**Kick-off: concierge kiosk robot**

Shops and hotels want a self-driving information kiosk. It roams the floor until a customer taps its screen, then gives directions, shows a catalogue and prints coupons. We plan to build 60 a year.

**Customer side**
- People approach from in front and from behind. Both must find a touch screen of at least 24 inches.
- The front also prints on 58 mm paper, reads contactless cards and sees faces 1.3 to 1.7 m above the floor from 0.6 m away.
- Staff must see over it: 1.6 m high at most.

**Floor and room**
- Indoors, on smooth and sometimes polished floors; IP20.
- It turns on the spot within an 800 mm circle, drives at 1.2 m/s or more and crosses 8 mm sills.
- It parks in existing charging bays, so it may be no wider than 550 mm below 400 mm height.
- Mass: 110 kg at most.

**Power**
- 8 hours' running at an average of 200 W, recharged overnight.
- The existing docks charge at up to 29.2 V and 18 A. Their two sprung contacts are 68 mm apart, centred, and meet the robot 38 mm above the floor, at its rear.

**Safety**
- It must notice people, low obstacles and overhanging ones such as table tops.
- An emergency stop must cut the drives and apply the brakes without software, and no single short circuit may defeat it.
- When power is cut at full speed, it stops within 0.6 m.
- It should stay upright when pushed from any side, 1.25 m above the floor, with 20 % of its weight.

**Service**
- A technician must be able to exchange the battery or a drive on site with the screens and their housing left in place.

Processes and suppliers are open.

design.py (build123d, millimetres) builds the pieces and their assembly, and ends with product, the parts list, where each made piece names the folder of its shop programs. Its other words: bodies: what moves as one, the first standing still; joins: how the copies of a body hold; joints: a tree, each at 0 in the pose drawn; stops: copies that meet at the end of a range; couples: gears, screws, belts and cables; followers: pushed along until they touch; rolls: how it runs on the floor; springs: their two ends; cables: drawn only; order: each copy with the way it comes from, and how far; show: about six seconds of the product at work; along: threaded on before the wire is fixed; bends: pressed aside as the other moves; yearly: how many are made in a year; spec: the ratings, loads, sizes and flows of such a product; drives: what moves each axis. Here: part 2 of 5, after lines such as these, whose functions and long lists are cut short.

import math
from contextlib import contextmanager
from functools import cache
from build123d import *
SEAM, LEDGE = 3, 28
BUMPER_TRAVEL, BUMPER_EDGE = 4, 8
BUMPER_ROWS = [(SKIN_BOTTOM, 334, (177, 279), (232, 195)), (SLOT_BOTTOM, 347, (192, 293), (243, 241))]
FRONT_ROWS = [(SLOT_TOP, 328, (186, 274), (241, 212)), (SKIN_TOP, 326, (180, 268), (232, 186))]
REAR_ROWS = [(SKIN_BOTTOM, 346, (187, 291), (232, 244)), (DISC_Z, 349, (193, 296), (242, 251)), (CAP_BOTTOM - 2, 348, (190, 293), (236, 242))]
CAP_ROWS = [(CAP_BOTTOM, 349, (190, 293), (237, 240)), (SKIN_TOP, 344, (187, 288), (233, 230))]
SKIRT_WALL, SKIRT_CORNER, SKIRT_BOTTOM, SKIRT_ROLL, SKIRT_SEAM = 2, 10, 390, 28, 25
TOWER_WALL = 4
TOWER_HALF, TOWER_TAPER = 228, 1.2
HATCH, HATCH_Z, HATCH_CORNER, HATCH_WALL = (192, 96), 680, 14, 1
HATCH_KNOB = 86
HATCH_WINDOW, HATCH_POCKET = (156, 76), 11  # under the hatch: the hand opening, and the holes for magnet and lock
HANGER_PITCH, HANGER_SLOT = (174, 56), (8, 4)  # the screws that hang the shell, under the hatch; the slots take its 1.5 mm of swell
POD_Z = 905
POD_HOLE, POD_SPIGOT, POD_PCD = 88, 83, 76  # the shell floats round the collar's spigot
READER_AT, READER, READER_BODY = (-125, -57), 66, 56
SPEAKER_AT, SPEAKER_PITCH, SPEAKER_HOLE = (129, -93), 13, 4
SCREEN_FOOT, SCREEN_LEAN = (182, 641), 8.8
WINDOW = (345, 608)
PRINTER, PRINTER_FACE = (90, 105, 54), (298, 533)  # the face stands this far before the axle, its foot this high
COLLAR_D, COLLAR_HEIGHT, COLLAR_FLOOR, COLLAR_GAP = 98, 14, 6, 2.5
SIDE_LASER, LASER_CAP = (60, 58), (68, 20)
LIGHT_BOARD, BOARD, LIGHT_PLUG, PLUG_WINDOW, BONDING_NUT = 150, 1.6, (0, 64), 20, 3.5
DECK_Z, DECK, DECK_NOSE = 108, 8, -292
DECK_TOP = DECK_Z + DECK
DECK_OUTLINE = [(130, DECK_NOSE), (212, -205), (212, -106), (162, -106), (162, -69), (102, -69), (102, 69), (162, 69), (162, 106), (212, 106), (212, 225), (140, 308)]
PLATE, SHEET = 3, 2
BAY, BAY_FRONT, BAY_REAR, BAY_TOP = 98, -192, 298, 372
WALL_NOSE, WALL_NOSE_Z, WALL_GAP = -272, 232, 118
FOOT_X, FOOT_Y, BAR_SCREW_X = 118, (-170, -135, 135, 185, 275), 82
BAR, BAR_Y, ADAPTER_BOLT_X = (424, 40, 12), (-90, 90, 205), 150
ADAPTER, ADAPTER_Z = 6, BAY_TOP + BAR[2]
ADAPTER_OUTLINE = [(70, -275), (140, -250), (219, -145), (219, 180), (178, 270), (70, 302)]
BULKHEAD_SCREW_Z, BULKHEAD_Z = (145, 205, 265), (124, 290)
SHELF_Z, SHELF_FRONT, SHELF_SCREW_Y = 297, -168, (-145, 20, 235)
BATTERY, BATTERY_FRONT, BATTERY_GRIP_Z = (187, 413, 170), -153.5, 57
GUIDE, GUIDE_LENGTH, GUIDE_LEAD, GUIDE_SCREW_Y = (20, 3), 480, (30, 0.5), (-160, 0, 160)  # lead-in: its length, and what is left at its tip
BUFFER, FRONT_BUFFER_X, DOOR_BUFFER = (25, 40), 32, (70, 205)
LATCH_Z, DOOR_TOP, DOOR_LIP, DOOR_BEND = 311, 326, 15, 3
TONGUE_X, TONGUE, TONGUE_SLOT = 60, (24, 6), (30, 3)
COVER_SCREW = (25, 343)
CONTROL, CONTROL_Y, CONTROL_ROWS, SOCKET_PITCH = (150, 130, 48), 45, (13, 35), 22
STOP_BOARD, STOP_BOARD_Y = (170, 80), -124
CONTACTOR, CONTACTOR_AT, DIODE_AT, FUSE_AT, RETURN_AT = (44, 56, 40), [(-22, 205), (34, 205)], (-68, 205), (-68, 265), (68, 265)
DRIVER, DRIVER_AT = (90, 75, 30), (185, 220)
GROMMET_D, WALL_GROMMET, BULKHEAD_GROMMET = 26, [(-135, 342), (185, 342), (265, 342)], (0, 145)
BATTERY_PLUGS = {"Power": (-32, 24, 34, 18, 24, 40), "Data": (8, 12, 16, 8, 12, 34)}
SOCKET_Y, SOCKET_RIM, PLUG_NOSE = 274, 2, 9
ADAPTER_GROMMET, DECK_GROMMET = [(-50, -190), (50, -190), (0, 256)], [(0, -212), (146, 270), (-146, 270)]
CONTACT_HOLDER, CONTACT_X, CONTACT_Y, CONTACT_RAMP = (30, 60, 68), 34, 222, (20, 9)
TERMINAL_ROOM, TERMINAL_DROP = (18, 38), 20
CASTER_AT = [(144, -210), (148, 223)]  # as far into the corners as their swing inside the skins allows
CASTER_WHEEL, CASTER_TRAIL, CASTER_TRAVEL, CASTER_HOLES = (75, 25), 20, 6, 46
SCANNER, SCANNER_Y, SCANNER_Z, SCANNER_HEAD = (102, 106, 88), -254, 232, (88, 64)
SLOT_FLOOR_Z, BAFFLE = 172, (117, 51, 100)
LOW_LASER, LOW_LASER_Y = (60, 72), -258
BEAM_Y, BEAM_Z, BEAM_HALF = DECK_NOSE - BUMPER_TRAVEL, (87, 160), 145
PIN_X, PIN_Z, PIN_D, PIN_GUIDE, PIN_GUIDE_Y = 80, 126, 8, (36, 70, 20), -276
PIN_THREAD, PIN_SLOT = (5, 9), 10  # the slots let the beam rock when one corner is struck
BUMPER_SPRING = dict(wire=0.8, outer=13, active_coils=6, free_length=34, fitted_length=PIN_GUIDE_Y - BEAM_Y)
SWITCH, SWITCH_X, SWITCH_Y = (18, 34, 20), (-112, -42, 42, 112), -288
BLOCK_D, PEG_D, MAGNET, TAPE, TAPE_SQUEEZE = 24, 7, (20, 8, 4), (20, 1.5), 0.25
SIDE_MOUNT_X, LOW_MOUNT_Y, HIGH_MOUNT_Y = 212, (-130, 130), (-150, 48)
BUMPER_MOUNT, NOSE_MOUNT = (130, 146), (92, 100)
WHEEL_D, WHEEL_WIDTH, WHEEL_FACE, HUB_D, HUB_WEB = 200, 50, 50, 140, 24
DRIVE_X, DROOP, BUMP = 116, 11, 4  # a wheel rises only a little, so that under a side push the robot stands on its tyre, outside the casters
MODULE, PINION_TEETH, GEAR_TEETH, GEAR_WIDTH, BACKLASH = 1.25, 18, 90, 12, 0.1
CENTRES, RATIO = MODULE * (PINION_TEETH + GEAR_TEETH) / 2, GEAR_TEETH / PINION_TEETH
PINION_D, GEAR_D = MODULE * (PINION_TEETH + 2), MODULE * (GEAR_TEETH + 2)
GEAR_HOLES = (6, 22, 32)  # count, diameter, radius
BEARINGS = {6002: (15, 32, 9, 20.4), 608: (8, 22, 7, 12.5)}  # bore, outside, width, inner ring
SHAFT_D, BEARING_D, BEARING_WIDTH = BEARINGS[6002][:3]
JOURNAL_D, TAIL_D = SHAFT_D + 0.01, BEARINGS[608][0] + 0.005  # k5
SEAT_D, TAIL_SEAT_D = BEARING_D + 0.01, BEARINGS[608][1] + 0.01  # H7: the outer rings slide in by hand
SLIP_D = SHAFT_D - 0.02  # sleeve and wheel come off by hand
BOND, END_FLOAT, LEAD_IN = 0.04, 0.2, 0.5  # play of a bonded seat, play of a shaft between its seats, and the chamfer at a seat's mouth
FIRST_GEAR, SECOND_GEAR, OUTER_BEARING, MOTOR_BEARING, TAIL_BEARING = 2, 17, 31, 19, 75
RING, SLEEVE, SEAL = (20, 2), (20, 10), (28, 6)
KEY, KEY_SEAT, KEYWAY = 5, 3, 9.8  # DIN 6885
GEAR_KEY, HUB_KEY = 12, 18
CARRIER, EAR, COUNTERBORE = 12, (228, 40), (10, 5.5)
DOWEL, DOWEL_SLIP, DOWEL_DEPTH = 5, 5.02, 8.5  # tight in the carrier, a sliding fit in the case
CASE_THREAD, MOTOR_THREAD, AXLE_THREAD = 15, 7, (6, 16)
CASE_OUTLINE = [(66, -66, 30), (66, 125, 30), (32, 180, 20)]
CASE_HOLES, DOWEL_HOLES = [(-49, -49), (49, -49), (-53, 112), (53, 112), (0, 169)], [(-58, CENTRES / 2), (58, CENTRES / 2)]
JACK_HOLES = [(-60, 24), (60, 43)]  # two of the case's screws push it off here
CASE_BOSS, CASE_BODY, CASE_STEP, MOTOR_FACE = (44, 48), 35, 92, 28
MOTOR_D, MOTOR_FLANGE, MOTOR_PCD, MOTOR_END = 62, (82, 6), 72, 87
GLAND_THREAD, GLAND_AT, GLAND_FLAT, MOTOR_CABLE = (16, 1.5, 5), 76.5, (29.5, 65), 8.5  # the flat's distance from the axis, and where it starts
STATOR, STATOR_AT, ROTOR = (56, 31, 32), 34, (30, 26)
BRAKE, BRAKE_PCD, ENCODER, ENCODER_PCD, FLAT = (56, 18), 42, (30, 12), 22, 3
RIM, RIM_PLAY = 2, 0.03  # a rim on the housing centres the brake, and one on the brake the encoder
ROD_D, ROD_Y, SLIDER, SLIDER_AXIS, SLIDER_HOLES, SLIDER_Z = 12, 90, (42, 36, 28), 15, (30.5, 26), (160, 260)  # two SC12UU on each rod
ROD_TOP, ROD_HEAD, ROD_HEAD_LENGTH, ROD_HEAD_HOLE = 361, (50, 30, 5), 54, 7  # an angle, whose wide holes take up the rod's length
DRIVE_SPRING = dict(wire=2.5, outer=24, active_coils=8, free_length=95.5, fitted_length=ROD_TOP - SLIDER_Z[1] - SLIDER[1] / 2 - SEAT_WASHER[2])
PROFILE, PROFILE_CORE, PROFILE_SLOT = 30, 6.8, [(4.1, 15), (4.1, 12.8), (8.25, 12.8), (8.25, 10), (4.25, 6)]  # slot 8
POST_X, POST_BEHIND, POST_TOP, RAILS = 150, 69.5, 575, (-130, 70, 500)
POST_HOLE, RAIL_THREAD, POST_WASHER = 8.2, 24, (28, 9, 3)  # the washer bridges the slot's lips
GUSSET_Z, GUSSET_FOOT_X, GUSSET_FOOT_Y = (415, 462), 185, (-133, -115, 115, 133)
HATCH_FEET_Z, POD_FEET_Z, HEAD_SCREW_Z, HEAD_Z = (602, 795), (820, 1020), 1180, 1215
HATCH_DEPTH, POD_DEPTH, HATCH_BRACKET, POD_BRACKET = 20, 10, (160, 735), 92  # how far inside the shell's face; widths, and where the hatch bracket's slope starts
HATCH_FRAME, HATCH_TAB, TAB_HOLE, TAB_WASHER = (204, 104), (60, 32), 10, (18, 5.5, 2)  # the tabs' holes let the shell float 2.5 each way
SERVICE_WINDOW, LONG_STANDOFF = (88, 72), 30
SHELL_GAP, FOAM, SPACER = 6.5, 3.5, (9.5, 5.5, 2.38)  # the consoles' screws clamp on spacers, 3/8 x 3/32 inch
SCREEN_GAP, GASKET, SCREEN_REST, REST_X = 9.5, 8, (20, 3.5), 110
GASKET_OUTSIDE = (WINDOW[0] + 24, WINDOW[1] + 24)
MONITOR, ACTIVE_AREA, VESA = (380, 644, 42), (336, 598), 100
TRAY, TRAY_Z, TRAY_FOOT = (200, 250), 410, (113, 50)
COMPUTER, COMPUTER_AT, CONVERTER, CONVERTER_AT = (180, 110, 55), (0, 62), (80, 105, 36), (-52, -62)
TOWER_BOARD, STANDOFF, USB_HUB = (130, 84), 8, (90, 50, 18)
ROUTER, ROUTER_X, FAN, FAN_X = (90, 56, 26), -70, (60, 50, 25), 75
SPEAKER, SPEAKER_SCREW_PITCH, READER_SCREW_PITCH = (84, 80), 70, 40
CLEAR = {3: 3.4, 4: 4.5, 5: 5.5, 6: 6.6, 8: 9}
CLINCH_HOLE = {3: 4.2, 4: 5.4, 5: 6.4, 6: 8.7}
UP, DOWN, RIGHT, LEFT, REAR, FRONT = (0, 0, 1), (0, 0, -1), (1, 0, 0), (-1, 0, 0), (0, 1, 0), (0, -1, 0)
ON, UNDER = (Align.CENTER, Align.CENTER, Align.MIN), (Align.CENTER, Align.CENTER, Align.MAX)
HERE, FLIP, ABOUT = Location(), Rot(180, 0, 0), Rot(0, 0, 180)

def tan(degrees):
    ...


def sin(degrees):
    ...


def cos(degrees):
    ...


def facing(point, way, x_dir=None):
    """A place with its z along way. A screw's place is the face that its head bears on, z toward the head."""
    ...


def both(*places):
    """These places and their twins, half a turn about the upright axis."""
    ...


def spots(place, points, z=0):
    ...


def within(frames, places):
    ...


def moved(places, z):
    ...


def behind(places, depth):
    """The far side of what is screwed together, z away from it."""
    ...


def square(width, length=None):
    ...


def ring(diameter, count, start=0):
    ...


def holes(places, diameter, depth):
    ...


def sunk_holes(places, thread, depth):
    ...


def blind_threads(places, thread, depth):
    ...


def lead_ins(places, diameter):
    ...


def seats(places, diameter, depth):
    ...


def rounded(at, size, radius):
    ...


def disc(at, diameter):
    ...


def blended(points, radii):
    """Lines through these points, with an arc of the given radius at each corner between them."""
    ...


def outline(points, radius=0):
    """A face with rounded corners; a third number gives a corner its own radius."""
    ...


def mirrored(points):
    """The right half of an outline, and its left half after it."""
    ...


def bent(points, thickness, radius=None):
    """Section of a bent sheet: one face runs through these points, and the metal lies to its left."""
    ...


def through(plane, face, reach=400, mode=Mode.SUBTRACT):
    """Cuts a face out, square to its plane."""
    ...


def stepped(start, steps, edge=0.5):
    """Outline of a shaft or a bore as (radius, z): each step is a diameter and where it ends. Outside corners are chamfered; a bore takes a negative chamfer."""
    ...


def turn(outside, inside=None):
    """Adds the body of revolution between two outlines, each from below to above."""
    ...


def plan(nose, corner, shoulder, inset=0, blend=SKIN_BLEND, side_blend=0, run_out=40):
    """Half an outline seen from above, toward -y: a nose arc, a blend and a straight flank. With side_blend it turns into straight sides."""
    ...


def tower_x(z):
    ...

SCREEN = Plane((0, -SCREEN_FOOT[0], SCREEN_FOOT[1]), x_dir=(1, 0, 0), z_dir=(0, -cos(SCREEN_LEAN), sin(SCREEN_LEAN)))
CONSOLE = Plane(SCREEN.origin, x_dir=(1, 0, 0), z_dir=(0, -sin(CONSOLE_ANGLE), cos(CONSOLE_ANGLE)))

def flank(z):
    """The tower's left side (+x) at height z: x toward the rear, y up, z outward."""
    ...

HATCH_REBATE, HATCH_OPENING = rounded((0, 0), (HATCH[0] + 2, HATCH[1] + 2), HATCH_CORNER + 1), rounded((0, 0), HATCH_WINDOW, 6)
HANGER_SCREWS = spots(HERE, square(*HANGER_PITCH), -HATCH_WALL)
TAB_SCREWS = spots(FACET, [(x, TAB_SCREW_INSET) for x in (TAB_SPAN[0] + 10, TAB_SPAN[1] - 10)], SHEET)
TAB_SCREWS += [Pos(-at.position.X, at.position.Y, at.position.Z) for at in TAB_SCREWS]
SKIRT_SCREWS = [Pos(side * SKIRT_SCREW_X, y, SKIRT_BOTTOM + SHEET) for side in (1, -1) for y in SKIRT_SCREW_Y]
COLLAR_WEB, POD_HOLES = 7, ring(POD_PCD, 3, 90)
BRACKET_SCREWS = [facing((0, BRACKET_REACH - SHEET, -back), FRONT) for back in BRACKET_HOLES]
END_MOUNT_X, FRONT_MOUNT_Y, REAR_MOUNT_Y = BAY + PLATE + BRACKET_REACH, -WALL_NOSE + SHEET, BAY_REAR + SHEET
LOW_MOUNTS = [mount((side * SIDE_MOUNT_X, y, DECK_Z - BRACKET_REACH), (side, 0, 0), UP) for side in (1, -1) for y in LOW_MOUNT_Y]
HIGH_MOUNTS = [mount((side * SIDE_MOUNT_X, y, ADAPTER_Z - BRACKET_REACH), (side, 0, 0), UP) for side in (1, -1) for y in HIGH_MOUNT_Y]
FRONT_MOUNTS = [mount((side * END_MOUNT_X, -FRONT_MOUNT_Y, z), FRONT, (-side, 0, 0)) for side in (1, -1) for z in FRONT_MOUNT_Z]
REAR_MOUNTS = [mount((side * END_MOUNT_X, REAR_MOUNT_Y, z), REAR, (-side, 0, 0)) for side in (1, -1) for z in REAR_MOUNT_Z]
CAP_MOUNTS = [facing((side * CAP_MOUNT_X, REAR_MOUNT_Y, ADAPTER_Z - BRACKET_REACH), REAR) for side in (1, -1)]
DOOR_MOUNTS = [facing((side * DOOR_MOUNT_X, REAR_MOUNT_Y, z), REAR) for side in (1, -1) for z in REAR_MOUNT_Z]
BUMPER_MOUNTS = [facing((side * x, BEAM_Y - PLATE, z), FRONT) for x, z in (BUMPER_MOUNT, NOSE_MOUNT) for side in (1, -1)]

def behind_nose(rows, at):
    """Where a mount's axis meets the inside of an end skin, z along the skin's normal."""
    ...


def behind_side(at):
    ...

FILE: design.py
def reach(at, skin):
    """The block between a mount and the skin: its place, its length and the slope of its end."""
    way, normal = Plane(at).z_dir, Plane(skin).z_dir
    slope = way.get_angle(normal)
    length = (skin.position - at.position).length - (TAPE[1] - TAPE_SQUEEZE) / cos(slope)
    return facing(at.position, way, way.cross(normal)), round(length, 1), round(slope, 1)


BLOCKS = {
    "Side block": [reach(at, behind_side(at)) for at in LOW_MOUNTS],
    "Upper side block": [reach(at, behind_side(at)) for at in HIGH_MOUNTS],
    "Lower front block": [reach(at, behind_nose(FRONT_ROWS, at)) for at in FRONT_MOUNTS[::2]],
    "Upper front block": [reach(at, behind_nose(FRONT_ROWS, at)) for at in FRONT_MOUNTS[1::2]],
    "Rear block": [reach(at, behind_nose(REAR_ROWS, at)) for at in REAR_MOUNTS],
    "Cap block": [reach(at, behind_nose(CAP_ROWS, at)) for at in CAP_MOUNTS],
    "Door block": [reach(at, behind_nose(REAR_ROWS, at)) for at in DOOR_MOUNTS],
    "Bumper block": [reach(at, behind_nose(BUMPER_ROWS, at)) for at in BUMPER_MOUNTS[:2]],
    "Nose block": [reach(at, behind_nose(BUMPER_ROWS, at)) for at in BUMPER_MOUNTS[2:]],
}


@cache
def make_block(name):
    """Taped to a skin while a jig holds both in place. Its peg finds the bracket's hole, and the ring magnet round the peg holds it there."""
    _, length, slope = BLOCKS[name][0]
    with BuildPart() as block:
        with Locations((0, 0, 0.3)):
            Cylinder(BLOCK_D / 2, length + 10, align=ON)
        split(bisect_by=Plane(Pos(0, 0, length) * Rot(slope, 0, 0)), keep=Keep.BOTTOM)
        Cylinder(MAGNET[0] / 2 + 0.1, MAGNET[2], align=ON, mode=Mode.SUBTRACT)
        turn([(PEG_D / 2 - 1, -5), (PEG_D / 2, -4), (PEG_D / 2, MAGNET[2])])
    return block.part


# ==== Chassis

WALL_X = BAY + PLATE
FOOT_SCREWS = [Pos(side * FOOT_X, y, DECK_TOP + PLATE) for side in (1, -1) for y in FOOT_Y]
BULKHEAD_SCREWS = [facing((side * WALL_X, BAY_FRONT + 15, z), (side, 0, 0)) for side in (1, -1) for z in BULKHEAD_SCREW_Z]
SHELF_SCREWS = [facing((side * WALL_X, y, SHELF_Z + 15), (side, 0, 0)) for side in (1, -1) for y in SHELF_SCREW_Y]
BAR_SCREWS = [Pos(side * BAR_SCREW_X, y, ADAPTER_Z) for side in (1, -1) for y in BAR_Y]
ADAPTER_SCREWS = [Pos(side * ADAPTER_BOLT_X, y, SKIRT_BOTTOM) for side in (1, -1) for y in BAR_Y]
ROD_X = DRIVE_X + SLIDER_AXIS
ROD_FEET = both(Pos(ROD_X, -ROD_Y, DECK_TOP), Pos(ROD_X, ROD_Y, DECK_TOP))
ROD_HEADS = both(*(facing((WALL_X, y, ROD_TOP + ROD_HEAD[2]), DOWN, RIGHT) for y in (-ROD_Y, ROD_Y)))
ROD_HEAD_SCREWS = [facing((ROD_HEAD[2], way * (ROD_HEAD_LENGTH / 2 - 9), ROD_HEAD[1] - 10), RIGHT) for way in (-1, 1)]
CASTERS = [Pos(side * x, y, DECK_Z) for side in (-1, 1) for x, y in CASTER_AT]
CASTER_SCREWS = within(CASTERS, behind(spots(HERE, square(CASTER_HOLES)), 2.5))
GUIDES = [Pos(side * BAY, BAY_REAR - 1 - GUIDE_LENGTH / 2, DECK_TOP) * Rot(0, 0, 90 + 90 * side) for side in (1, -1)]
GUIDE_SCREWS = spots(HERE, [(GUIDE[0] - 8, y) for y in GUIDE_SCREW_Y], GUIDE[1])
PIN_GUIDES = [Pos(side * PIN_X, PIN_GUIDE_Y + PIN_GUIDE[1] / 2, DECK_TOP) for side in (1, -1)]
PIN_GUIDE_SCREWS = spots(HERE, [(-11, -25), (11, 25)], PIN_GUIDE[2])
SWITCHES = [Pos(x, SWITCH_Y + SWITCH[1] / 2, DECK_TOP) for x in SWITCH_X]
SWITCH_SCREWS = spots(HERE, [(0, -2), (0, 10)], SWITCH[2])
LOW_LASER_SCREWS = spots(Pos(0, LOW_LASER_Y, DECK_TOP), square(40))
CONTACTS = [Pos(side * CONTACT_X, CONTACT_Y, DECK_Z) for side in (1, -1)]  # at the holder's front face
HOLDER_SCREWS = spots(HERE, [(0, TERMINAL_ROOM[0] + 11), (0, CONTACT_HOLDER[1] - 11)], DECK)
CONTACT_SCREWS = [facing((x, -SHEET, 16 - CONTACT_HOLDER[2]), FRONT) for x in (-8, 8)]
TERMINALS = [at * facing((0, -SHEET, -TERMINAL_DROP), FRONT, (side, 0, 0)) for at, side in zip(CONTACTS, (1, -1))]
TONGUE_SLOTS = [Pos(side * TONGUE_X, REAR_MOUNT_Y - TONGUE_SLOT[1] / 2, DECK_TOP) for side in (1, -1)]
DRIVERS = [facing((side * WALL_X, *DRIVER_AT), (side, 0, 0), (0, side, 0)) for side in (1, -1)]
DRIVER_SCREWS = spots(HERE, square(DRIVER[0] + 14, 50), 3)
WALL_GROMMETS = [facing((side * WALL_X, y, z), (side, 0, 0)) for side in (1, -1) for y, z in WALL_GROMMET]
TRAY_SCREWS = spots(Pos(0, 0, SKIRT_BOTTOM), square(2 * TRAY_FOOT[0], 2 * TRAY_FOOT[1]), SHEET)
GUSSET_SCREWS = [Pos(GUSSET_FOOT_X, y, SKIRT_BOTTOM + PLATE) for y in GUSSET_FOOT_Y]


@cache
def deck_plate():
    with BuildPart() as deck:
        extrude(Pos(0, 0, DECK_Z) * outline(mirrored(DECK_OUTLINE), 4), amount=DECK)
        holes(FOOT_SCREWS, 5, PLATE + DECK)
        holes(CASTER_SCREWS, 6, 12)
        holes(within(GUIDES, GUIDE_SCREWS), 3, 12)
        holes(within(LOW_MOUNTS, BRACKET_SCREWS), 4, 12)
        holes(within(PIN_GUIDES, PIN_GUIDE_SCREWS), 4, PIN_GUIDE[2] + DECK)
        holes(within(SWITCHES, SWITCH_SCREWS), 3, SWITCH[2] + DECK)
        holes(ROD_FEET, CLEAR[6], DECK)
        sunk_holes(within(CONTACTS, HOLDER_SCREWS), 6, DECK)
        holes(LOW_LASER_SCREWS, CLEAR[4], DECK)
        holes(spots(Pos(0, 0, DECK_TOP), DECK_GROMMET), GROMMET_D, DECK)
    return deck.part


def make_main_deck():
    """Its slots are narrow enough to hold the unlocked battery door up."""
    with BuildPart() as deck:
        add(deck_plate())
        with BuildSketch(*TONGUE_SLOTS):
            SlotOverall(*TONGUE_SLOT)
        extrude(amount=-DECK, mode=Mode.SUBTRACT)
    return deck.part


@cache
def make_left_wall():
    foot, head = DECK_TOP + 8, BAY_REAR + 10
    with BuildPart() as wall:
        section = bent([(FOOT_X + 12, DECK_TOP + PLATE), (WALL_X, DECK_TOP + PLATE), (WALL_X, BAY_TOP), (BAR_SCREW_X - 12, BAY_TOP)], PLATE)
        extrude(Plane.XZ.offset(-WALL_NOSE) * section, amount=BAY_REAR - WALL_NOSE, dir=REAR)
        through(Plane.YZ, outline([(-head, 0), (BAY_FRONT, 0), (BAY_FRONT, WALL_NOSE_Z, 10), (-head, WALL_NOSE_Z)]))
        through(Plane.YZ, outline([(-WALL_GAP, 0), (WALL_GAP, 0), (WALL_GAP, foot + 3, 3), (-WALL_GAP, foot + 3, 3)]))
        holes(FOOT_SCREWS, CLEAR[6], PLATE)  # wide, since bulkhead and shelf set the walls' distance
        holes(BULKHEAD_SCREWS, CLEAR[5], PLATE)
        holes(SHELF_SCREWS, CLEAR[4], PLATE)
        holes(moved(BAR_SCREWS, -BAR[2]), CLINCH_HOLE[6], PLATE)
        holes(within(FRONT_MOUNTS, BRACKET_SCREWS) + within(DRIVERS, DRIVER_SCREWS), CLINCH_HOLE[4], 2 * PLATE)
        holes(within(REAR_MOUNTS, BRACKET_SCREWS), 4, 2 * PLATE)  # flush studs, out of the battery's way
        holes(within(ROD_HEADS, ROD_HEAD_SCREWS), CLINCH_HOLE[5], ROD_HEAD[2] + PLATE)
        holes(WALL_GROMMETS, GROMMET_D, PLATE)
    return wall.part


def make_right_wall():
    with BuildPart() as wall:
        add(mirror(make_left_wall(), Plane.YZ, mode=Mode.PRIVATE))
    return wall.part


SCANNER_SEAT = facing((0, BAY_FRONT - PLATE, SCANNER_Z + 30), FRONT, RIGHT)
SCANNER_SCREWS = behind(spots(SCANNER_SEAT, square(72, 36)), PLATE)
FLOOR_SCREWS = [facing((side * 65, BAY_FRONT, SLOT_FLOOR_Z - 13), REAR) for side in (1, -1)]
BATTERY_SEAT = Pos(0, BATTERY_FRONT, DECK_TOP + GUIDE[1])
# A battery that goes in the wrong way round stops short, with its grip on the front buffers
BULKHEAD_BUFFERS = [facing((side * FRONT_BUFFER_X, BAY_FRONT, BATTERY_SEAT.position.Z + BATTERY_GRIP_Z), REAR) for side in (1, -1)]
DOOR_BUFFERS = [facing((side * DOOR_BUFFER[0], BAY_REAR, DOOR_BUFFER[1]), FRONT) for side in (1, -1)]
BULKHEAD_GROMMETS = [facing((BULKHEAD_GROMMET[0], BAY_FRONT, BULKHEAD_GROMMET[1]), REAR)]


def make_bulkhead():
    with BuildPart() as bulkhead:
        section = bent([(-BAY, BAY_FRONT + 26), (-BAY, BAY_FRONT - PLATE), (BAY, BAY_FRONT - PLATE), (BAY, BAY_FRONT + 26)], PLATE)
        extrude(Pos(0, 0, BULKHEAD_Z[0]) * section, amount=BULKHEAD_Z[1] - BULKHEAD_Z[0], dir=UP)
        holes(BULKHEAD_SCREWS, CLINCH_HOLE[5], 2 * PLATE)
        holes(SCANNER_SCREWS, CLEAR[5], PLATE)
        holes(FLOOR_SCREWS, CLEAR[4], PLATE)
        holes(BULKHEAD_BUFFERS, CLEAR[6], PLATE)
        holes(BULKHEAD_GROMMETS, GROMMET_D, PLATE)
    return bulkhead.part


def make_slot_floor():
    """The black floor of the laser slot, over the bumper's works."""
    back, top = BAY_FRONT - PLATE, SLOT_FLOOR_Z + SHEET
    with BuildPart() as floor:
        extrude(Pos(0, 0, SLOT_FLOOR_Z) * plan(*BUMPER_ROWS[-1][1:], LEDGE + BUMPER_TRAVEL + 1, run_out=90), amount=SHEET, dir=UP)
        through(Plane.XY, rounded((0, back - 105), (2 * SIDE_MOUNT_X, 200), 3), mode=Mode.INTERSECT)
        for at in FLOOR_SCREWS:
            extrude(Plane.YZ.offset(at.position.X) * bent([(back, top - 26), (back, top), (back - 10, top)], SHEET), amount=20, both=True)
        holes([Pos(0, SCANNER_Y, top)], SCANNER_HEAD[0] + 4, SHEET)
        holes(FLOOR_SCREWS, CLINCH_HOLE[4], PLATE + SHEET)
    return floor.part


BAFFLES = [facing((side * WALL_X, BAY_FRONT + 15, sum(BULKHEAD_SCREW_Z[:2]) / 2), (0, 0, side), (side, 0, 0)) for side in (1, -1)]
BAFFLE_SCREWS = [facing((SHEET, 0, way * (BULKHEAD_SCREW_Z[1] - BULKHEAD_SCREW_Z[0]) / 2), RIGHT) for way in (1, -1)]


@cache
def make_slot_baffle():
    """Shuts the laser slot off from the drives."""
    with BuildPart() as baffle:
        extrude(bent([(BAFFLE[0], BAFFLE[1]), (0, BAFFLE[1]), (0, -14)], SHEET), amount=BAFFLE[2] / 2, both=True)
        fillet(baffle.edges().filter_by(Axis.Y).group_by(Axis.X)[-1], 6)
        holes(BAFFLE_SCREWS, CLEAR[5], SHEET)
    return baffle.part


SHELF = Pos(0, 0, SHELF_Z + SHEET)
CONTROL_SEAT, DIODE_SEAT, FUSE_SEAT, RETURN_SEAT, *CONTACTOR_SEATS = spots(SHELF, [(0, CONTROL_Y), DIODE_AT, FUSE_AT, RETURN_AT, *CONTACTOR_AT])
CONTROL_SCREWS = behind(spots(HERE, square(CONTROL[0] - 20, CONTROL[1] - 20)), SHEET)
CONTACTOR_SCREWS = behind(spots(HERE, [(0, -18), (0, 18)]), SHEET)
STOP_BOARD_SEAT = Pos(0, STOP_BOARD_Y, SHELF_Z + STANDOFF)
STOP_BOARD_HOLES = [(x, y) for x in (5 - STOP_BOARD[0] / 2, 0, STOP_BOARD[0] / 2 - 5) for y in (5 - STOP_BOARD[1] / 2, STOP_BOARD[1] / 2 - 5)]
BATTERY_SOCKETS = {name: facing((x, SOCKET_Y, SHELF_Z), DOWN, RIGHT) for name, (x, *_) in BATTERY_PLUGS.items()}
LATCH = facing((0, REAR_MOUNT_Y, LATCH_Z), REAR)
COVER_SCREWS = [facing((side * COVER_SCREW[0], REAR_MOUNT_Y, COVER_SCREW[1]), REAR) for side in (1, -1)]


def make_shelf():
    """A fixed cross member: the walls are screwed to it and to the bulkhead before they go on the deck."""
    top, end, tail = SHELF_Z + 26, BAY_REAR - 43, BAY_REAR - 5
    with BuildPart() as shelf:
        extrude(Plane.XZ.offset(-SHELF_FRONT) * bent([(-BAY, top), (-BAY, SHELF_Z), (BAY, SHELF_Z), (BAY, top)], SHEET), amount=end - SHELF_FRONT, dir=REAR)
        extrude(Pos(0, 0, SHELF_Z) * rounded((0, tail - 30), (2 * BAY - 20, 60), 4), amount=SHEET)
        extrude(Plane.YZ * bent([(end, SHELF_Z), (BAY_REAR, SHELF_Z), (BAY_REAR, COVER_SCREW[1] + 9)], SHEET), amount=COVER_SCREW[0] + 12, both=True)
        holes(SHELF_SCREWS + COVER_SCREWS, CLINCH_HOLE[4], PLATE + SHEET)
        holes([LATCH], CLINCH_HOLE[6], 2 * SHEET)
        holes(within([CONTROL_SEAT], CONTROL_SCREWS) + within([*CONTACTOR_SEATS, DIODE_SEAT, FUSE_SEAT, RETURN_SEAT], CONTACTOR_SCREWS), CLEAR[4], SHEET)
        holes(spots(STOP_BOARD_SEAT, STOP_BOARD_HOLES), CLINCH_HOLE[3], STANDOFF)
        for name, at in BATTERY_SOCKETS.items():
            holes([at], BATTERY_PLUGS[name][1] + 0.3, SHEET)
    return shelf.part


def make_battery_door():
    """Its tongues drop into the deck, a keyed screw latches its top, and it is lifted by its lip."""
    sill, near, far = DECK_TOP + 0.2, TONGUE_X - TONGUE[0] / 2, TONGUE_X + TONGUE[0] / 2
    half = [(near, sill, 1), (near, sill - TONGUE[1]), (far, sill - TONGUE[1]), (far, sill, 1), (WALL_X, sill), (WALL_X, LATCH_Z, 0)]
    with BuildPart() as door:
        extrude(Plane.XZ.offset(-BAY_REAR) * outline(mirrored(half), 3), amount=SHEET, dir=REAR)
        extrude(Plane.YZ * bent([(BAY_REAR + DOOR_LIP, DOOR_TOP), (BAY_REAR, DOOR_TOP), (BAY_REAR, LATCH_Z - 10)], SHEET, DOOR_BEND), amount=WALL_X, both=True)
        fillet(door.edges().filter_by(Axis.Z).group_by(Axis.Y)[-1], 4)
        holes([LATCH, *DOOR_BUFFERS], CLEAR[6], SHEET)
        holes(DOOR_MOUNTS, PEG_D + 0.5, SHEET)
    return door.part


def make_bay_cover():
    """Shuts the power terminals off over the battery door, with room to lift the door out."""
    low, high = DOOR_TOP + TONGUE[1] + 2, ADAPTER_Z - 1
    with BuildPart() as cover:
        extrude(Plane.XZ.offset(-BAY_REAR) * rounded((0, (low + high) / 2), (2 * WALL_X, high - low), 3), amount=SHEET, dir=REAR)
        holes(COVER_SCREWS, CLEAR[4], SHEET)
        holes(CAP_MOUNTS, PEG_D + 0.5, SHEET)
    return cover.part


def guide_ramp(end):
    """The edge that is milled across one end of a battery guide, seen from the side."""
    (width, wall), (lead, tip), half = GUIDE, GUIDE_LEAD, GUIDE_LENGTH / 2
    return blended([(end * y, z) for y, z in ((half, tip), (half - lead, wall), (half - lead - 10, width))], [6])


def guide_flare(end):
    """The edge that is milled along the upright's inner face, seen from above."""
    (lead, tip), start = GUIDE_LEAD, GUIDE_LENGTH / 2 - 2 * GUIDE_LEAD[0] + 5
    return Edge.make_line((GUIDE[1], end * start), (tip, end * (start + lead)))


@cache
def make_battery_guide():
    """A ramp lifts the battery onto it and a flare centres it; both ends have them, so that it serves either side."""
    with BuildPart() as guide:
        with BuildSketch(Plane.XZ):
            Rectangle(GUIDE[0], GUIDE[1], align=Align.MIN)
            Rectangle(GUIDE[1], GUIDE[0], align=Align.MIN)
        extrude(amount=GUIDE_LENGTH / 2, both=True)
        for end in (1, -1):
            ramp, flare = Wire(guide_ramp(end)), guide_flare(end)
            through(Plane.YZ, Face(ramp + Wire.make_polygon([ramp @ 1, (end * GUIDE_LENGTH / 2, GUIDE[0]), ramp @ 0], close=False)))
            wedge = Face(Wire.make_polygon([flare @ 0, flare @ 1, (GUIDE[1], (flare @ 1).Y)]))
            extrude(Pos(0, 0, GUIDE[1]) * wedge, amount=GUIDE[0], dir=UP, mode=Mode.SUBTRACT)
        sunk_holes(GUIDE_SCREWS, 3, GUIDE[1])
    return guide.part


@cache
def make_load_bar():
    with BuildPart() as bar:
        Box(*BAR, align=UNDER)
        sunk_holes([Pos(side * BAR_SCREW_X, 0) for side in (1, -1)], 6, BAR[2])
        holes([Pos(side * ADAPTER_BOLT_X, 0) for side in (1, -1)], 8, BAR[2])
    return bar.part


def make_adapter_plate():
    with BuildPart() as plate:
        extrude(Pos(0, 0, ADAPTER_Z) * outline(mirrored(ADAPTER_OUTLINE), 10), amount=ADAPTER)
        through(Plane.XY, rounded((0, 0), (170, 120), 15))
        through(Plane.XY, rounded((0, 148), (170, 56), 15))
        holes(ADAPTER_SCREWS, CLEAR[8], ADAPTER)
        holes(SKIRT_SCREWS + TAB_SCREWS + TRAY_SCREWS + within(HIGH_MOUNTS, BRACKET_SCREWS), 4, SHEET + ADAPTER)
        holes(both(*GUSSET_SCREWS), 6, PLATE + ADAPTER)
        holes(spots(Pos(0, 0, SKIRT_BOTTOM), ADAPTER_GROMMET), GROMMET_D, ADAPTER)
    return plate.part


def contact_line():
    """The underside of a contact holder, from the top of its ramp to the foot of its front face."""
    (_, length, height), (run, rise) = CONTACT_HOLDER, CONTACT_RAMP
    return [(length, rise - height), (length - run, -height), (0, -height)]


def holder_outline():
    back, drop = TERMINAL_ROOM
    return Plane.YZ * outline([*contact_line(), (0, -drop), (back, -drop, 7), (back, 0), (CONTACT_HOLDER[1], 0)], 2.5)


@cache
def make_contact_holder():
    """It reaches below the rear skin, and leaves room behind the contact's terminal."""
    with BuildPart() as holder:
        extrude(holder_outline(), amount=CONTACT_HOLDER[0] / 2, both=True)
        blind_threads(moved(HOLDER_SCREWS, -DECK), 6, 14)
        blind_threads(moved(CONTACT_SCREWS, -SHEET), 4, 12)
    return holder.part


@cache
def make_charge_contact():
    """The dock's sprung contact rides down its ramp. Its upright tab takes the lead's lug, metal on metal."""
    with BuildPart() as contact:
        extrude(Plane.YZ * bent([*contact_line(), (0, 12 - TERMINAL_DROP)], SHEET), amount=CONTACT_HOLDER[0] / 2, both=True)
        fillet(contact.edges().filter_by(Axis.Y).group_by(Axis.Z)[-1], 4)
        holes(CONTACT_SCREWS, CLEAR[4], SHEET)
        holes([CONTACTS[0].inverse() * TERMINALS[0]], CLINCH_HOLE[5], SHEET)
    return contact.part


# ==== Bumper works

PINS = [facing((side * PIN_X, BEAM_Y, PIN_Z), REAR) for side in (1, -1)]
PIN_SHOULDER, PIN_CLIP = PIN_GUIDE_Y - BEAM_Y - BUMPER_TRAVEL - 2, PIN_GUIDE_Y + PIN_GUIDE[1] - BEAM_Y
PIN_OUTLINE, PIN_GROOVE = stepped(0, [(PIN_D + 3, PIN_SHOULDER), (PIN_D - 0.1, PIN_CLIP + 4)], 0.4), (6, 0.75)  # DIN 6799


def make_bumper_beam():
    """At the end of its stroke it lands on the deck's edge, which spares pins and switches."""
    half = [(NOSE_MOUNT[0] + 14, BEAM_Z[0]), (BEAM_HALF, DECK_Z - 4), (BEAM_HALF, BEAM_Z[1])]
    with BuildPart() as beam:
        extrude(Plane.XZ.offset(-BEAM_Y) * outline(mirrored(half), 5), amount=PLATE, dir=FRONT)
        holes(PINS, CLEAR[5], PLATE)
        holes(BUMPER_MOUNTS, PEG_D + 0.5, PLATE)
    return beam.part


@cache
def make_bumper_pin():
    with BuildPart() as pin:
        turn(PIN_OUTLINE)
        with BuildSketch(Plane.XY.offset(PIN_CLIP)):
            Circle(PIN_D)
            Circle(PIN_GROOVE[0] / 2, mode=Mode.SUBTRACT)
        extrude(amount=PIN_GROOVE[1], mode=Mode.SUBTRACT)
        blind_threads([FLIP], *PIN_THREAD)
    return pin.part


def guide_slot():
    with BuildSketch(Plane.XZ) as slot:
        with Locations((0, PIN_Z - DECK_TOP)):
            SlotOverall(PIN_SLOT, PIN_D + 0.1)
    return slot.sketch.face()


@cache
def make_pin_guide():
    with BuildPart() as guide:
        Box(*PIN_GUIDE, align=ON)
        extrude(guide_slot(), amount=PIN_GUIDE[1], both=True, mode=Mode.SUBTRACT)
        holes(PIN_GUIDE_SCREWS, CLEAR[4], PIN_GUIDE[2])
    return guide.part


def sleeve(outer, inner, length):
    with BuildPart() as part:
        with BuildSketch():
            Circle(outer / 2)
            Circle(inner / 2, mode=Mode.SUBTRACT)
        extrude(amount=length)
    return part.part


def coil(wire, outer, fitted_length, **_):
    return sleeve(outer, outer - 2 * wire, fitted_length)


def make_bumper_spring():
    return coil(**BUMPER_SPRING)


# ==== Drive unit: z outward along the axle, y up

DRIVES = both(facing((DRIVE_X, 0, WHEEL_D / 2), RIGHT, REAR))
COUNTER, MOTOR = Pos(0, CENTRES) * Rot(0, 0, 180 / PINION_TEETH), Pos(0, 2 * CENTRES)
CASE_SCREWS = behind(spots(HERE, CASE_HOLES), CARRIER - COUNTERBORE[1])
SLIDERS = spots(HERE, [(side * ROD_Y, z - WHEEL_D / 2) for z in SLIDER_Z for side in (-1, 1)])
SLIDER_SCREWS = within(SLIDERS, behind(spots(HERE, square(*SLIDER_HOLES)), CARRIER - COUNTERBORE[1]))
MOTOR_SCREWS = spots(HERE, ring(MOTOR_PCD, 4, 45), MOTOR_FACE + MOTOR_FLANGE[1])
BRAKE_HOLES, ENCODER_HOLES = ring(BRAKE_PCD, 3, 30), ring(ENCODER_PCD, 2)
HUB_END, GEAR_ROOM, PINION_ROOM, RELIEF_D = WHEEL_FACE + HUB_WEB, GEAR_D + 5, BEARING_D + 6, BEARING_D - 4
PILOT = (STATOR[0] - 0.06, 2)
AXLE_OUTLINE = stepped(-BEARING_WIDTH, [(JOURNAL_D, 0), (SHAFT_D + 2.5, SECOND_GEAR), (JOURNAL_D, OUTER_BEARING + BEARING_WIDTH), (SLIP_D, HUB_END - 0.5)], 0.3)
COUNTER_TEETH, MOTOR_TEETH = (SECOND_GEAR - 1, SECOND_GEAR + GEAR_WIDTH + 1), (FIRST_GEAR - 1, FIRST_GEAR + GEAR_WIDTH + 1)
COUNTER_OUTLINE = stepped(-BEARING_WIDTH, [(JOURNAL_D, FIRST_GEAR + GEAR_WIDTH), (19, COUNTER_TEETH[0]), (PINION_D, COUNTER_TEETH[1]), (19, OUTER_BEARING), (JOURNAL_D, OUTER_BEARING + BEARING_WIDTH)], 0.3)
MOTOR_SHAFT_END = MOTOR_END + BRAKE[1] + ENCODER[1] - 3
MOTOR_SHAFT_OUTLINE = stepped(MOTOR_TEETH[0], [(PINION_D, MOTOR_TEETH[1]), (19, MOTOR_BEARING), (JOURNAL_D, STATOR_AT + STATOR[2]), (12, TAIL_BEARING), (TAIL_D, MOTOR_SHAFT_END)], 0.3)
AXLE_KEYS, COUNTER_KEYS = [(SECOND_GEAR + GEAR_WIDTH / 2, GEAR_KEY), (WHEEL_FACE + HUB_WEB / 2, HUB_KEY)], [(FIRST_GEAR + GEAR_WIDTH / 2, GEAR_KEY)]

HOUSING_OUTSIDE = stepped(MOTOR_FACE, [(MOTOR_FLANGE[0], MOTOR_FACE + MOTOR_FLANGE[1]), (MOTOR_D, MOTOR_END + RIM)])
HOUSING_INSIDE = stepped(MOTOR_FACE, [(STATOR[0] + BOND, STATOR_AT + STATOR[2]), (STATOR[0] - 6, TAIL_BEARING), (TAIL_SEAT_D, TAIL_BEARING + BEARINGS[608][2] + END_FLOAT), (18, MOTOR_END), (BRAKE[0] + RIM_PLAY, MOTOR_END + RIM)], -0.5)
HUB_OUTSIDE, HUB_INSIDE = stepped(0, [(HUB_D, WHEEL_WIDTH)], 1), stepped(0, [(SHAFT_D, HUB_WEB), (HUB_D - 14, WHEEL_WIDTH)], -0.5)
GLAND = facing((0, GLAND_FLAT[0], GLAND_AT), REAR, UP)
BRAKE_SOCKET, ENCODER_SOCKET = facing((0, BRAKE[0] / 2 + 8, 12), REAR), facing((0, ENCODER[0] / 2 + 8, 7), REAR)


def case_outline():
    return outline(mirrored(CASE_OUTLINE))


def carrier_outline():
    """It has an ear for each bushing."""
    half, x, ear = [CASE_OUTLINE[0]], CASE_OUTLINE[0][0], EAR[0] / 2
    for z in SLIDER_Z:
        low, high = (z - WHEEL_D / 2 + way * EAR[1] / 2 for way in (-1, 1))
        half += [(x, low, 7), (ear, low), (ear, high), (x, high, 7)]
    return outline(mirrored(half[:-1]), 6)


def gear_room(stage):
    """The pocket for both gears of the first stage, or the deeper one for the second."""
    with BuildSketch() as room:
        for k, d in enumerate((GEAR_ROOM, GEAR_ROOM, PINION_ROOM) if stage == 1 else (GEAR_ROOM, PINION_ROOM)):
            with Locations((0, k * CENTRES)):
                Circle(d / 2)
    return room.face()


def case_boss():
    with BuildSketch() as boss:
        with Locations((0, CENTRES / 2)):
            SlotCenterToCenter(CENTRES, CASE_BOSS[0], rotation=90)
    return boss.face()


@cache
def make_carrier_plate():
    with BuildPart() as carrier:
        extrude(carrier_outline(), amount=-CARRIER)
        seats([HERE, COUNTER], SEAT_D, BEARING_WIDTH + END_FLOAT)
        holes([HERE, COUNTER], RELIEF_D, BEARING_WIDTH + 1)
        seats(spots(HERE, DOWEL_HOLES), DOWEL, DOWEL_DEPTH)
        holes(spots(HERE, JACK_HOLES), 5, CARRIER)
        holes(CASE_SCREWS + SLIDER_SCREWS, CLEAR[5], CARRIER)
        holes(moved(CASE_SCREWS + SLIDER_SCREWS, COUNTERBORE[1]), *COUNTERBORE)
    return carrier.part


@cache
def make_gear_case():
    with BuildPart() as case:
        extrude(case_outline(), amount=CASE_BODY)
        with Locations((0, CASE_STEP, MOTOR_FACE)):
            Box(200, 200, 20, align=(Align.CENTER, Align.MIN, Align.MIN), mode=Mode.SUBTRACT)
        extrude(case_boss(), amount=CASE_BOSS[1])
        extrude(MOTOR * disc((0, 0), PILOT[0]), amount=MOTOR_FACE + PILOT[1])
        extrude(gear_room(1), amount=SECOND_GEAR - 1, mode=Mode.SUBTRACT)
        extrude(gear_room(2), amount=OUTER_BEARING, mode=Mode.SUBTRACT)
        seats(moved([FLIP, COUNTER * FLIP], -OUTER_BEARING), SEAT_D, BEARING_WIDTH)
        holes([COUNTER * FLIP], RELIEF_D, OUTER_BEARING + BEARING_WIDTH + 2)
        holes([FLIP, MOTOR * FLIP], SEAL[0], CASE_BOSS[1])
        lead_ins([Pos(0, 0, CASE_BOSS[1])], SEAL[0])
        seats([MOTOR * Pos(0, 0, MOTOR_FACE + PILOT[1])], SEAT_D, MOTOR_FACE + PILOT[1] - MOTOR_BEARING)
        seats(behind(spots(HERE, DOWEL_HOLES), 0), DOWEL_SLIP, DOWEL_DEPTH)
        blind_threads(behind(spots(HERE, CASE_HOLES), 0), 5, CASE_THREAD)
        blind_threads(moved(within([MOTOR], MOTOR_SCREWS), -MOTOR_FLANGE[1]), 4, MOTOR_THREAD)
    return case.part


def teeth(count):
    """Involute teeth, 20 degrees; one lies on +x."""
    pitch = MODULE * count / 2
    base, tip, root = pitch * cos(20), pitch + MODULE, pitch - 1.25 * MODULE
    involute = lambda r: math.degrees(math.tan(a := math.acos(min(base / r, 1))) - a)
    half = lambda r: math.degrees((math.pi * MODULE - BACKLASH) / 4 / pitch) + involute(pitch) - involute(r)
    point = lambda r, angle: Vector(r * cos(angle), r * sin(angle))
    low, edges = max(base, root), []
    for middle in (360 * k / count for k in range(count)):
        for side in (-1, 1):
            edges.append(Edge.make_three_point_arc(*(point(r, middle + side * half(r)) for r in (low, pitch, tip))))
            if low > root:
                edges.append(Edge.make_line(*(point(r, middle + side * half(r)) for r in (root, low))))
        edges.append(Edge.make_three_point_arc(*(point(tip, middle + side * half(tip)) for side in (-1, 0, 1))))
        edges.append(Edge.make_three_point_arc(*(point(root, middle + 180 / count + side * (180 / count - half(root))) for side in (-1, 0, 1))))
    return Face(Wire(edges))


def hob(count, start, end):
    extrude(Pos(0, 0, start) * (disc((0, 0), MODULE * (count + 4)) - teeth(count)), amount=end - start, dir=UP, mode=Mode.SUBTRACT)


def key_place(z):
    """On the floor of a key seat: x along the shaft, z outward."""
    return facing((SHAFT_D / 2 - KEY_SEAT, 0, z), RIGHT, UP)


def key_outline(length):
    with BuildSketch() as key:
        SlotOverall(length, KEY)
    return key.face()


def key_seats(keys):
    for z, length in keys:
        extrude(key_place(z) * key_outline(length), amount=KEY, mode=Mode.SUBTRACT)


def keyway():
    Box(KEYWAY, KEY, 200, align=(Align.MIN, Align.CENTER, Align.CENTER), mode=Mode.SUBTRACT)


@cache
def make_axle():
    with BuildPart() as axle:
        turn(AXLE_OUTLINE)
        key_seats(AXLE_KEYS)
        blind_threads([Pos(0, 0, AXLE_OUTLINE[-1][1])], *AXLE_THREAD)
    return axle.part


@cache
def make_countershaft():
    with BuildPart() as shaft:
        turn(COUNTER_OUTLINE)
        hob(PINION_TEETH, *COUNTER_TEETH)
        key_seats(COUNTER_KEYS)
    return shaft.part


def tail_flat():
    with Locations((FLAT, 0, MOTOR_END)):
        Box(5, 10, 40, align=(Align.MIN, Align.CENTER, Align.MIN), mode=Mode.SUBTRACT)


@cache
def make_motor_shaft():
    with BuildPart() as shaft:
        turn(MOTOR_SHAFT_OUTLINE)
        hob(PINION_TEETH, *MOTOR_TEETH)
        tail_flat()
    return shaft.part


def bush_outlines(outer, length):
    return stepped(0, [(outer, length)], 0.3), stepped(0, [(SHAFT_D, length)], -0.5)


@cache
def make_gear_wheel():
    with BuildPart() as gear:
        extrude(teeth(GEAR_TEETH), amount=GEAR_WIDTH, dir=UP)
        revolve(Plane.XZ * Face(Wire.make_polygon([(0, 0), *bush_outlines(GEAR_D, GEAR_WIDTH)[1], (0, GEAR_WIDTH)])), Axis.Z, mode=Mode.SUBTRACT)
        count, diameter, radius = GEAR_HOLES
        holes(spots(HERE, ring(2 * radius, count, 180 / count), GEAR_WIDTH), diameter, GEAR_WIDTH)
        keyway()
    return gear.part


@cache
def make_spacer_ring():
    with BuildPart() as spacer:
        turn(*bush_outlines(*RING))
    return spacer.part


@cache
def make_shaft_sleeve():
    with BuildPart() as spacer:
        turn(*bush_outlines(*SLEEVE))
    return spacer.part


@cache
def make_motor_housing():
    with BuildPart() as housing:
        turn(HOUSING_OUTSIDE, HOUSING_INSIDE)
        holes(MOTOR_SCREWS, CLEAR[4], MOTOR_FLANGE[1])
        holes(spots(HERE, BRAKE_HOLES, MOTOR_END), 3, MOTOR_END - TAIL_BEARING)
        with Locations((0, *GLAND_FLAT)):
            Box(MOTOR_D, 5, 30, align=(Align.CENTER, Align.MIN, Align.MIN), mode=Mode.SUBTRACT)
        thread, pitch, length = GLAND_THREAD
        holes([GLAND], thread, length + 2 * pitch)
        holes([GLAND], thread - pitch, length + 4 * pitch)
    return housing.part


@cache
def make_wheel_hub():
    """Its web is closed, so that no finger gets between it and the gear case."""
    with BuildPart() as hub:
        turn(HUB_OUTSIDE, HUB_INSIDE)
        keyway()
    return hub.part


ROD_LENGTH = ROD_TOP - DECK_TOP
STOP_TUBE = (16, 12.2)
DROOP_STOP, BUMP_STOP = SLIDER_Z[0] - SLIDER[1] / 2 - DROOP - DECK_TOP, DRIVE_SPRING["fitted_length"] - BUMP
DROOP_BUFFER = (26, STOP_TUBE[0] - 1, DROOP_STOP + 2)  # stretched over its stop
ROD_SCREW = Pos(ROD_X - WALL_X, 0) * FLIP


@cache
def make_guide_rod():
    with BuildPart() as rod:
        Cylinder(ROD_D / 2, ROD_LENGTH, align=ON)
        blind_threads([FLIP, Pos(0, 0, ROD_LENGTH)], 6, 15)
    return rod.part


@cache
def make_rod_head():
    """Keeps the spring on its rod. It is screwed to the wall from the side, so that a drive comes out with the tower in place. z points down."""
    reach, drop, wall = ROD_HEAD
    with BuildPart() as head:
        with BuildSketch(Plane.XZ):
            Rectangle(reach, wall, align=Align.MIN)
            Rectangle(wall, drop, align=Align.MIN)
        extrude(amount=ROD_HEAD_LENGTH / 2, both=True)
        sunk_holes([ROD_SCREW], 6, wall)
        holes(ROD_HEAD_SCREWS, ROD_HEAD_HOLE, wall)
    return head.part


def make_drive_spring():
    return coil(**DRIVE_SPRING)


def make_droop_stop():
    return sleeve(*STOP_TUBE, DROOP_STOP)


def make_droop_buffer():
    return sleeve(*DROOP_BUFFER)


def make_bump_stop():
    return sleeve(*STOP_TUBE, BUMP_STOP)


# ==== Tower frame

POST_SIDE = POST_X + PROFILE / 2
LADDER = SCREEN.location * Pos(0, 0, -POST_BEHIND)  # in the posts' middle plane: y up the slope
POST_FOOT = (SKIRT_BOTTOM - LADDER.position.Z) / cos(SCREEN_LEAN)
RAIL_LENGTH = 2 * POST_X - PROFILE
VESA_Y = [WINDOW[1] / 2 + way * VESA / 2 for way in (-1, 1)]


def post_y(z):
    return -LADDER.position.Y - (z - LADDER.position.Z) * tan(SCREEN_LEAN)


def slots(*heights):
    """Places on the outer faces of the two left posts, x up the slot."""
    return [facing((POST_SIDE, end * post_y(z), z), RIGHT, (0, -end * sin(SCREEN_LEAN), cos(SCREEN_LEAN))) for z in heights for end in (-1, 1)]


def profile_section():
    side = [(PROFILE / 2 - 2, -PROFILE / 2), *((x, -y) for x, y in PROFILE_SLOT), *((-x, -y) for x, y in PROFILE_SLOT[::-1]), (2 - PROFILE / 2, -PROFILE / 2)]
    corners = [(x * cos(a) + y * sin(a), y * cos(a) - x * sin(a)) for a in (0, 90, 180, 270) for x, y in side]
    return [(round(x, 2), round(y, 2)) for x, y in corners]


def profile_face():
    return outline(profile_section()) - disc((0, 0), PROFILE_CORE)


@cache
def make_post():
    """z runs up the post from the middle of its mitred foot."""
    with BuildPart() as post:
        extrude(Pos(0, 0, POST_TOP - POST_FOOT) * profile_face(), amount=POST_TOP - POST_FOOT + 10, dir=DOWN)
        split(bisect_by=Plane(Rot(SCREEN_LEAN, 0, 0)))
        holes([facing((PROFILE / 2, 0, s - POST_FOOT), RIGHT) for s in RAILS], POST_HOLE, PROFILE)
    return post.part


@cache
def make_rail():
    with BuildPart() as rail:
        extrude(profile_face(), amount=RAIL_LENGTH / 2, both=True)
        holes([turned * Pos(0, 0, RAIL_LENGTH / 2) for turned in (HERE, FLIP)], 8, RAIL_THREAD)
    return rail.part


@cache
def make_foot_gusset():
    top, half = GUSSET_Z[-1] + 14, post_y(GUSSET_Z[0]) + 14
    with BuildPart() as gusset:
        extrude(Plane.XZ * bent([(POST_SIDE, top), (POST_SIDE, SKIRT_BOTTOM), (GUSSET_FOOT_X + 12, SKIRT_BOTTOM)], PLATE), amount=half, both=True)
        through(Plane.YZ, outline(mirrored([(70, GUSSET_Z[0] + 12, 12), (120, top + 1)])))
        holes(moved(slots(*GUSSET_Z), PLATE) + GUSSET_SCREWS, CLEAR[6], PLATE)
    return gusset.part


def side_bracket(feet, width, depth, top=None):
    """Stands off the posts to this depth inside the shell; its feet are wider than its face. Above top it slopes back to the posts."""
    (low, high), foot = feet, POST_SIDE + SHEET
    face = [(tower_x(z) - depth / cos(TOWER_TAPER), z) for z in (low + 19, top or high - 19)]
    extrude(Plane.XZ * bent([(foot, low), (foot, low + 19), *face, (foot, high - 19), (foot, high)], SHEET), amount=width / 2, both=True)
    for z in feet:
        extrude(Plane.YZ.offset(POST_SIDE) * rounded((0, z), (2 * post_y(z) + 26, 24), 4), amount=SHEET)
        holes(moved(slots(z), SHEET), CLEAR[6], SHEET)


TAB_SEATS = spots(HERE, [(-HATCH_TAB[0], 0), (HATCH_TAB[0], 0)], SHEET - HATCH_DEPTH)
TOWER_BOARD_HOLES = square(TOWER_BOARD[0] - 10, TOWER_BOARD[1] - 10)
TOWER_BOARD_SEAT, HUB_SEAT = moved(both(flank(HATCH_Z)), -HATCH_DEPTH - LONG_STANDOFF - BOARD)


@cache
def make_hatch_frame():
    """Screwed inside the shell round a hatch, in holes at the lock's end and slots at the other. Its two tabs are screwed to the hatch bracket through the opening."""
    edge, (x, width) = HATCH_WINDOW[0] / 2, HATCH_TAB
    line = [(edge + 6, -TOWER_WALL), (edge - 4, -TOWER_WALL), (edge - 4, SHEET - HATCH_DEPTH), (x - 12, SHEET - HATCH_DEPTH)]
    with BuildPart() as frame:
        extrude(Pos(0, 0, -TOWER_WALL) * (rounded((0, 0), HATCH_FRAME, 6) - HATCH_OPENING), amount=SHEET, dir=DOWN)
        for turned in both(Plane.XZ):
            extrude(turned * bent(line, SHEET), amount=width / 2, both=True)
        holes(TAB_SEATS, TAB_HOLE, SHEET)
        holes([Pos(side * HATCH_KNOB, 0, -TOWER_WALL) for side in (1, -1)], CLINCH_HOLE[4], SHEET)
        holes(HANGER_SCREWS[2:], HANGER_SLOT[1], TOWER_WALL + SHEET)
        with BuildSketch(*HANGER_SCREWS[:2]):
            SlotOverall(*HANGER_SLOT)
        extrude(amount=-TOWER_WALL - SHEET, mode=Mode.SUBTRACT)
    return frame.part


@cache
def make_hatch_bracket():
    """Its slope leads the shell's tabs in. The tower board or the USB hub stands behind its window."""
    at, (width, top) = flank(HATCH_Z).offset(-HATCH_DEPTH), HATCH_BRACKET
    with BuildPart() as bracket:
        side_bracket(HATCH_FEET_Z, width, HATCH_DEPTH, top)
        through(at, rounded((0, 0), SERVICE_WINDOW, 8), 2 * SHEET)
        holes(within([flank(HATCH_Z)], TAB_SEATS), CLINCH_HOLE[5], 2 * SHEET)
        holes(spots(at, TOWER_BOARD_HOLES), CLINCH_HOLE[3], SHEET)
    return bracket.part


@cache
def make_laser_bracket():
    """Narrow enough for the shell's tabs to pass on their way down."""
    at = flank(POD_Z).offset(-POD_DEPTH)
    with BuildPart() as bracket:
        side_bracket(POD_FEET_Z, POD_BRACKET, POD_DEPTH)
        holes([at.location], SIDE_LASER[0], SHEET)
        holes(spots(at, POD_HOLES), CLINCH_HOLE[3], SHEET)
    return bracket.part


def pad(face, openings, screws=(), thickness=FOAM):
    """A foam pad that presses on the shell, with room for a spacer at each screw."""
    with BuildPart() as foam:
        extrude(face - openings - [disc(p, SPACER[0] + 0.5) for p in screws], amount=thickness, dir=UP)
    return foam.part


@cache
def make_laser_pad():
    return pad(disc((0, 0), COLLAR_D), [disc((0, 0), POD_SPIGOT + 0.5)])


@cache
def make_screen_gasket():
    return pad(rounded((0, 0), GASKET_OUTSIDE, 6), [rounded((0, 0), WINDOW, 5)], thickness=GASKET)


MONITOR_BACK = SCREEN_GAP + MONITOR[2]
SCREEN_RESTS = behind(spots(HERE, [(side * REST_X, s) for side in (1, -1) for s in RAILS[1:]]), MONITOR_BACK)
VESA_SCREWS = behind(spots(HERE, [(-VESA / 2, 0), (VESA / 2, 0)]), SHEET)
EAR_SLOTS = [facing((side * POST_SIDE, 0, MONITOR_BACK - POST_BEHIND), (side, 0, 0), REAR) for side in (1, -1)]


@cache
def make_display_bracket():
    """Carries a monitor's weight; a finger's push goes through the rubber rests into the rails."""
    half, ear = POST_SIDE + SHEET, MONITOR_BACK - POST_BEHIND - 12
    with BuildPart() as bracket:
        extrude(Plane.XZ * bent([(half, ear), (half, 0), (-half, 0), (-half, ear)], SHEET), amount=PROFILE / 2, both=True)
        fillet(bracket.edges().filter_by(Axis.X).group_by(Axis.Z)[0], 4)
        holes(VESA_SCREWS, CLEAR[4], SHEET)
        holes(moved(EAR_SLOTS, SHEET), CLEAR[6], SHEET)
    return bracket.part


ROUTER_SEAT, FAN_SEAT, HEAD_GROMMET = spots(Pos(0, 0, HEAD_Z), [(ROUTER_X, 0), (FAN_X, 0), (12, 0)])
ROUTER_SCREWS, FAN_SCREWS = behind(spots(HERE, square(60, 30)), SHEET), spots(HERE, square(FAN[1]), FAN[2])


def make_head_bracket():
    half, low, width = POST_SIDE + SHEET, HEAD_SCREW_Z - 14, FAN[0] / 2 + 6
    with BuildPart() as bracket:
        extrude(Plane.XZ * bent([(half, low), (half, HEAD_Z), (-half, HEAD_Z), (-half, low)], SHEET), amount=60, both=True)
        ear = post_y(HEAD_SCREW_Z) + 12
        through(Plane.YZ, outline(mirrored([(ear, low, 4), (ear, HEAD_SCREW_Z + 10), (width, HEAD_Z - 12), (width, HEAD_Z + 5)])), mode=Mode.INTERSECT)
        holes(both(*moved(slots(HEAD_SCREW_Z), SHEET)), CLEAR[6], SHEET)
        holes(within([ROUTER_SEAT], ROUTER_SCREWS), CLEAR[4], SHEET)
        holes([FAN_SEAT], FAN[0] - 4, SHEET)
        holes([HEAD_GROMMET], GROMMET_D, SHEET)
        holes(spots(FAN_SEAT, square(FAN[1])), CLINCH_HOLE[4], SHEET)
    return bracket.part


COMPUTER_SEAT, CONVERTER_SEAT = spots(Pos(0, 0, TRAY_Z + SHEET), [COMPUTER_AT, CONVERTER_AT])
COMPUTER_SCREWS, CONVERTER_SCREWS = behind(spots(HERE, square(VESA, 75)), SHEET), behind(spots(HERE, square(50, 80)), SHEET)


def make_tray():
    half = [(TRAY[0] / 2, TRAY_Z + SHEET), (TRAY[0] / 2, SKIRT_BOTTOM + SHEET), (TRAY_FOOT[0] + 10, SKIRT_BOTTOM + SHEET)]
    with BuildPart() as tray:
        extrude(Plane.XZ * bent(mirrored(half[::-1]), SHEET), amount=TRAY[1] / 2, both=True)
        holes(TRAY_SCREWS + within([COMPUTER_SEAT], COMPUTER_SCREWS) + within([CONVERTER_SEAT], CONVERTER_SCREWS), CLEAR[4], SHEET)
    return tray.part


# ==== Consoles: x across, y up the slope, z out of the shell

PRINTER_SEAT = CONSOLE.location.inverse() * Pos(0, -PRINTER_FACE[0], PRINTER_FACE[1])
PRINTER_SCREWS = behind(spots(HERE, [(x, y) for x in (-28, 28) for y in (38, 72)]), SHEET)
# Power and data lie underneath, behind the tongue, so that their plugs hang clear of the screen as the shell is lowered
PRINTER_SOCKETS = behind(spots(HERE, [(x, PRINTER[1] - 10) for x in (12, -12)]), 0)
SPEAKER_SCREWS = spots(Pos(SPEAKER_AT), square(SPEAKER_SCREW_PITCH), -SHELL_GAP)
READER_SCREWS = behind(spots(Pos(READER_AT), [(-READER_SCREW_PITCH / 2, 0), (READER_SCREW_PITCH / 2, 0)]), SHELL_GAP + SHEET)
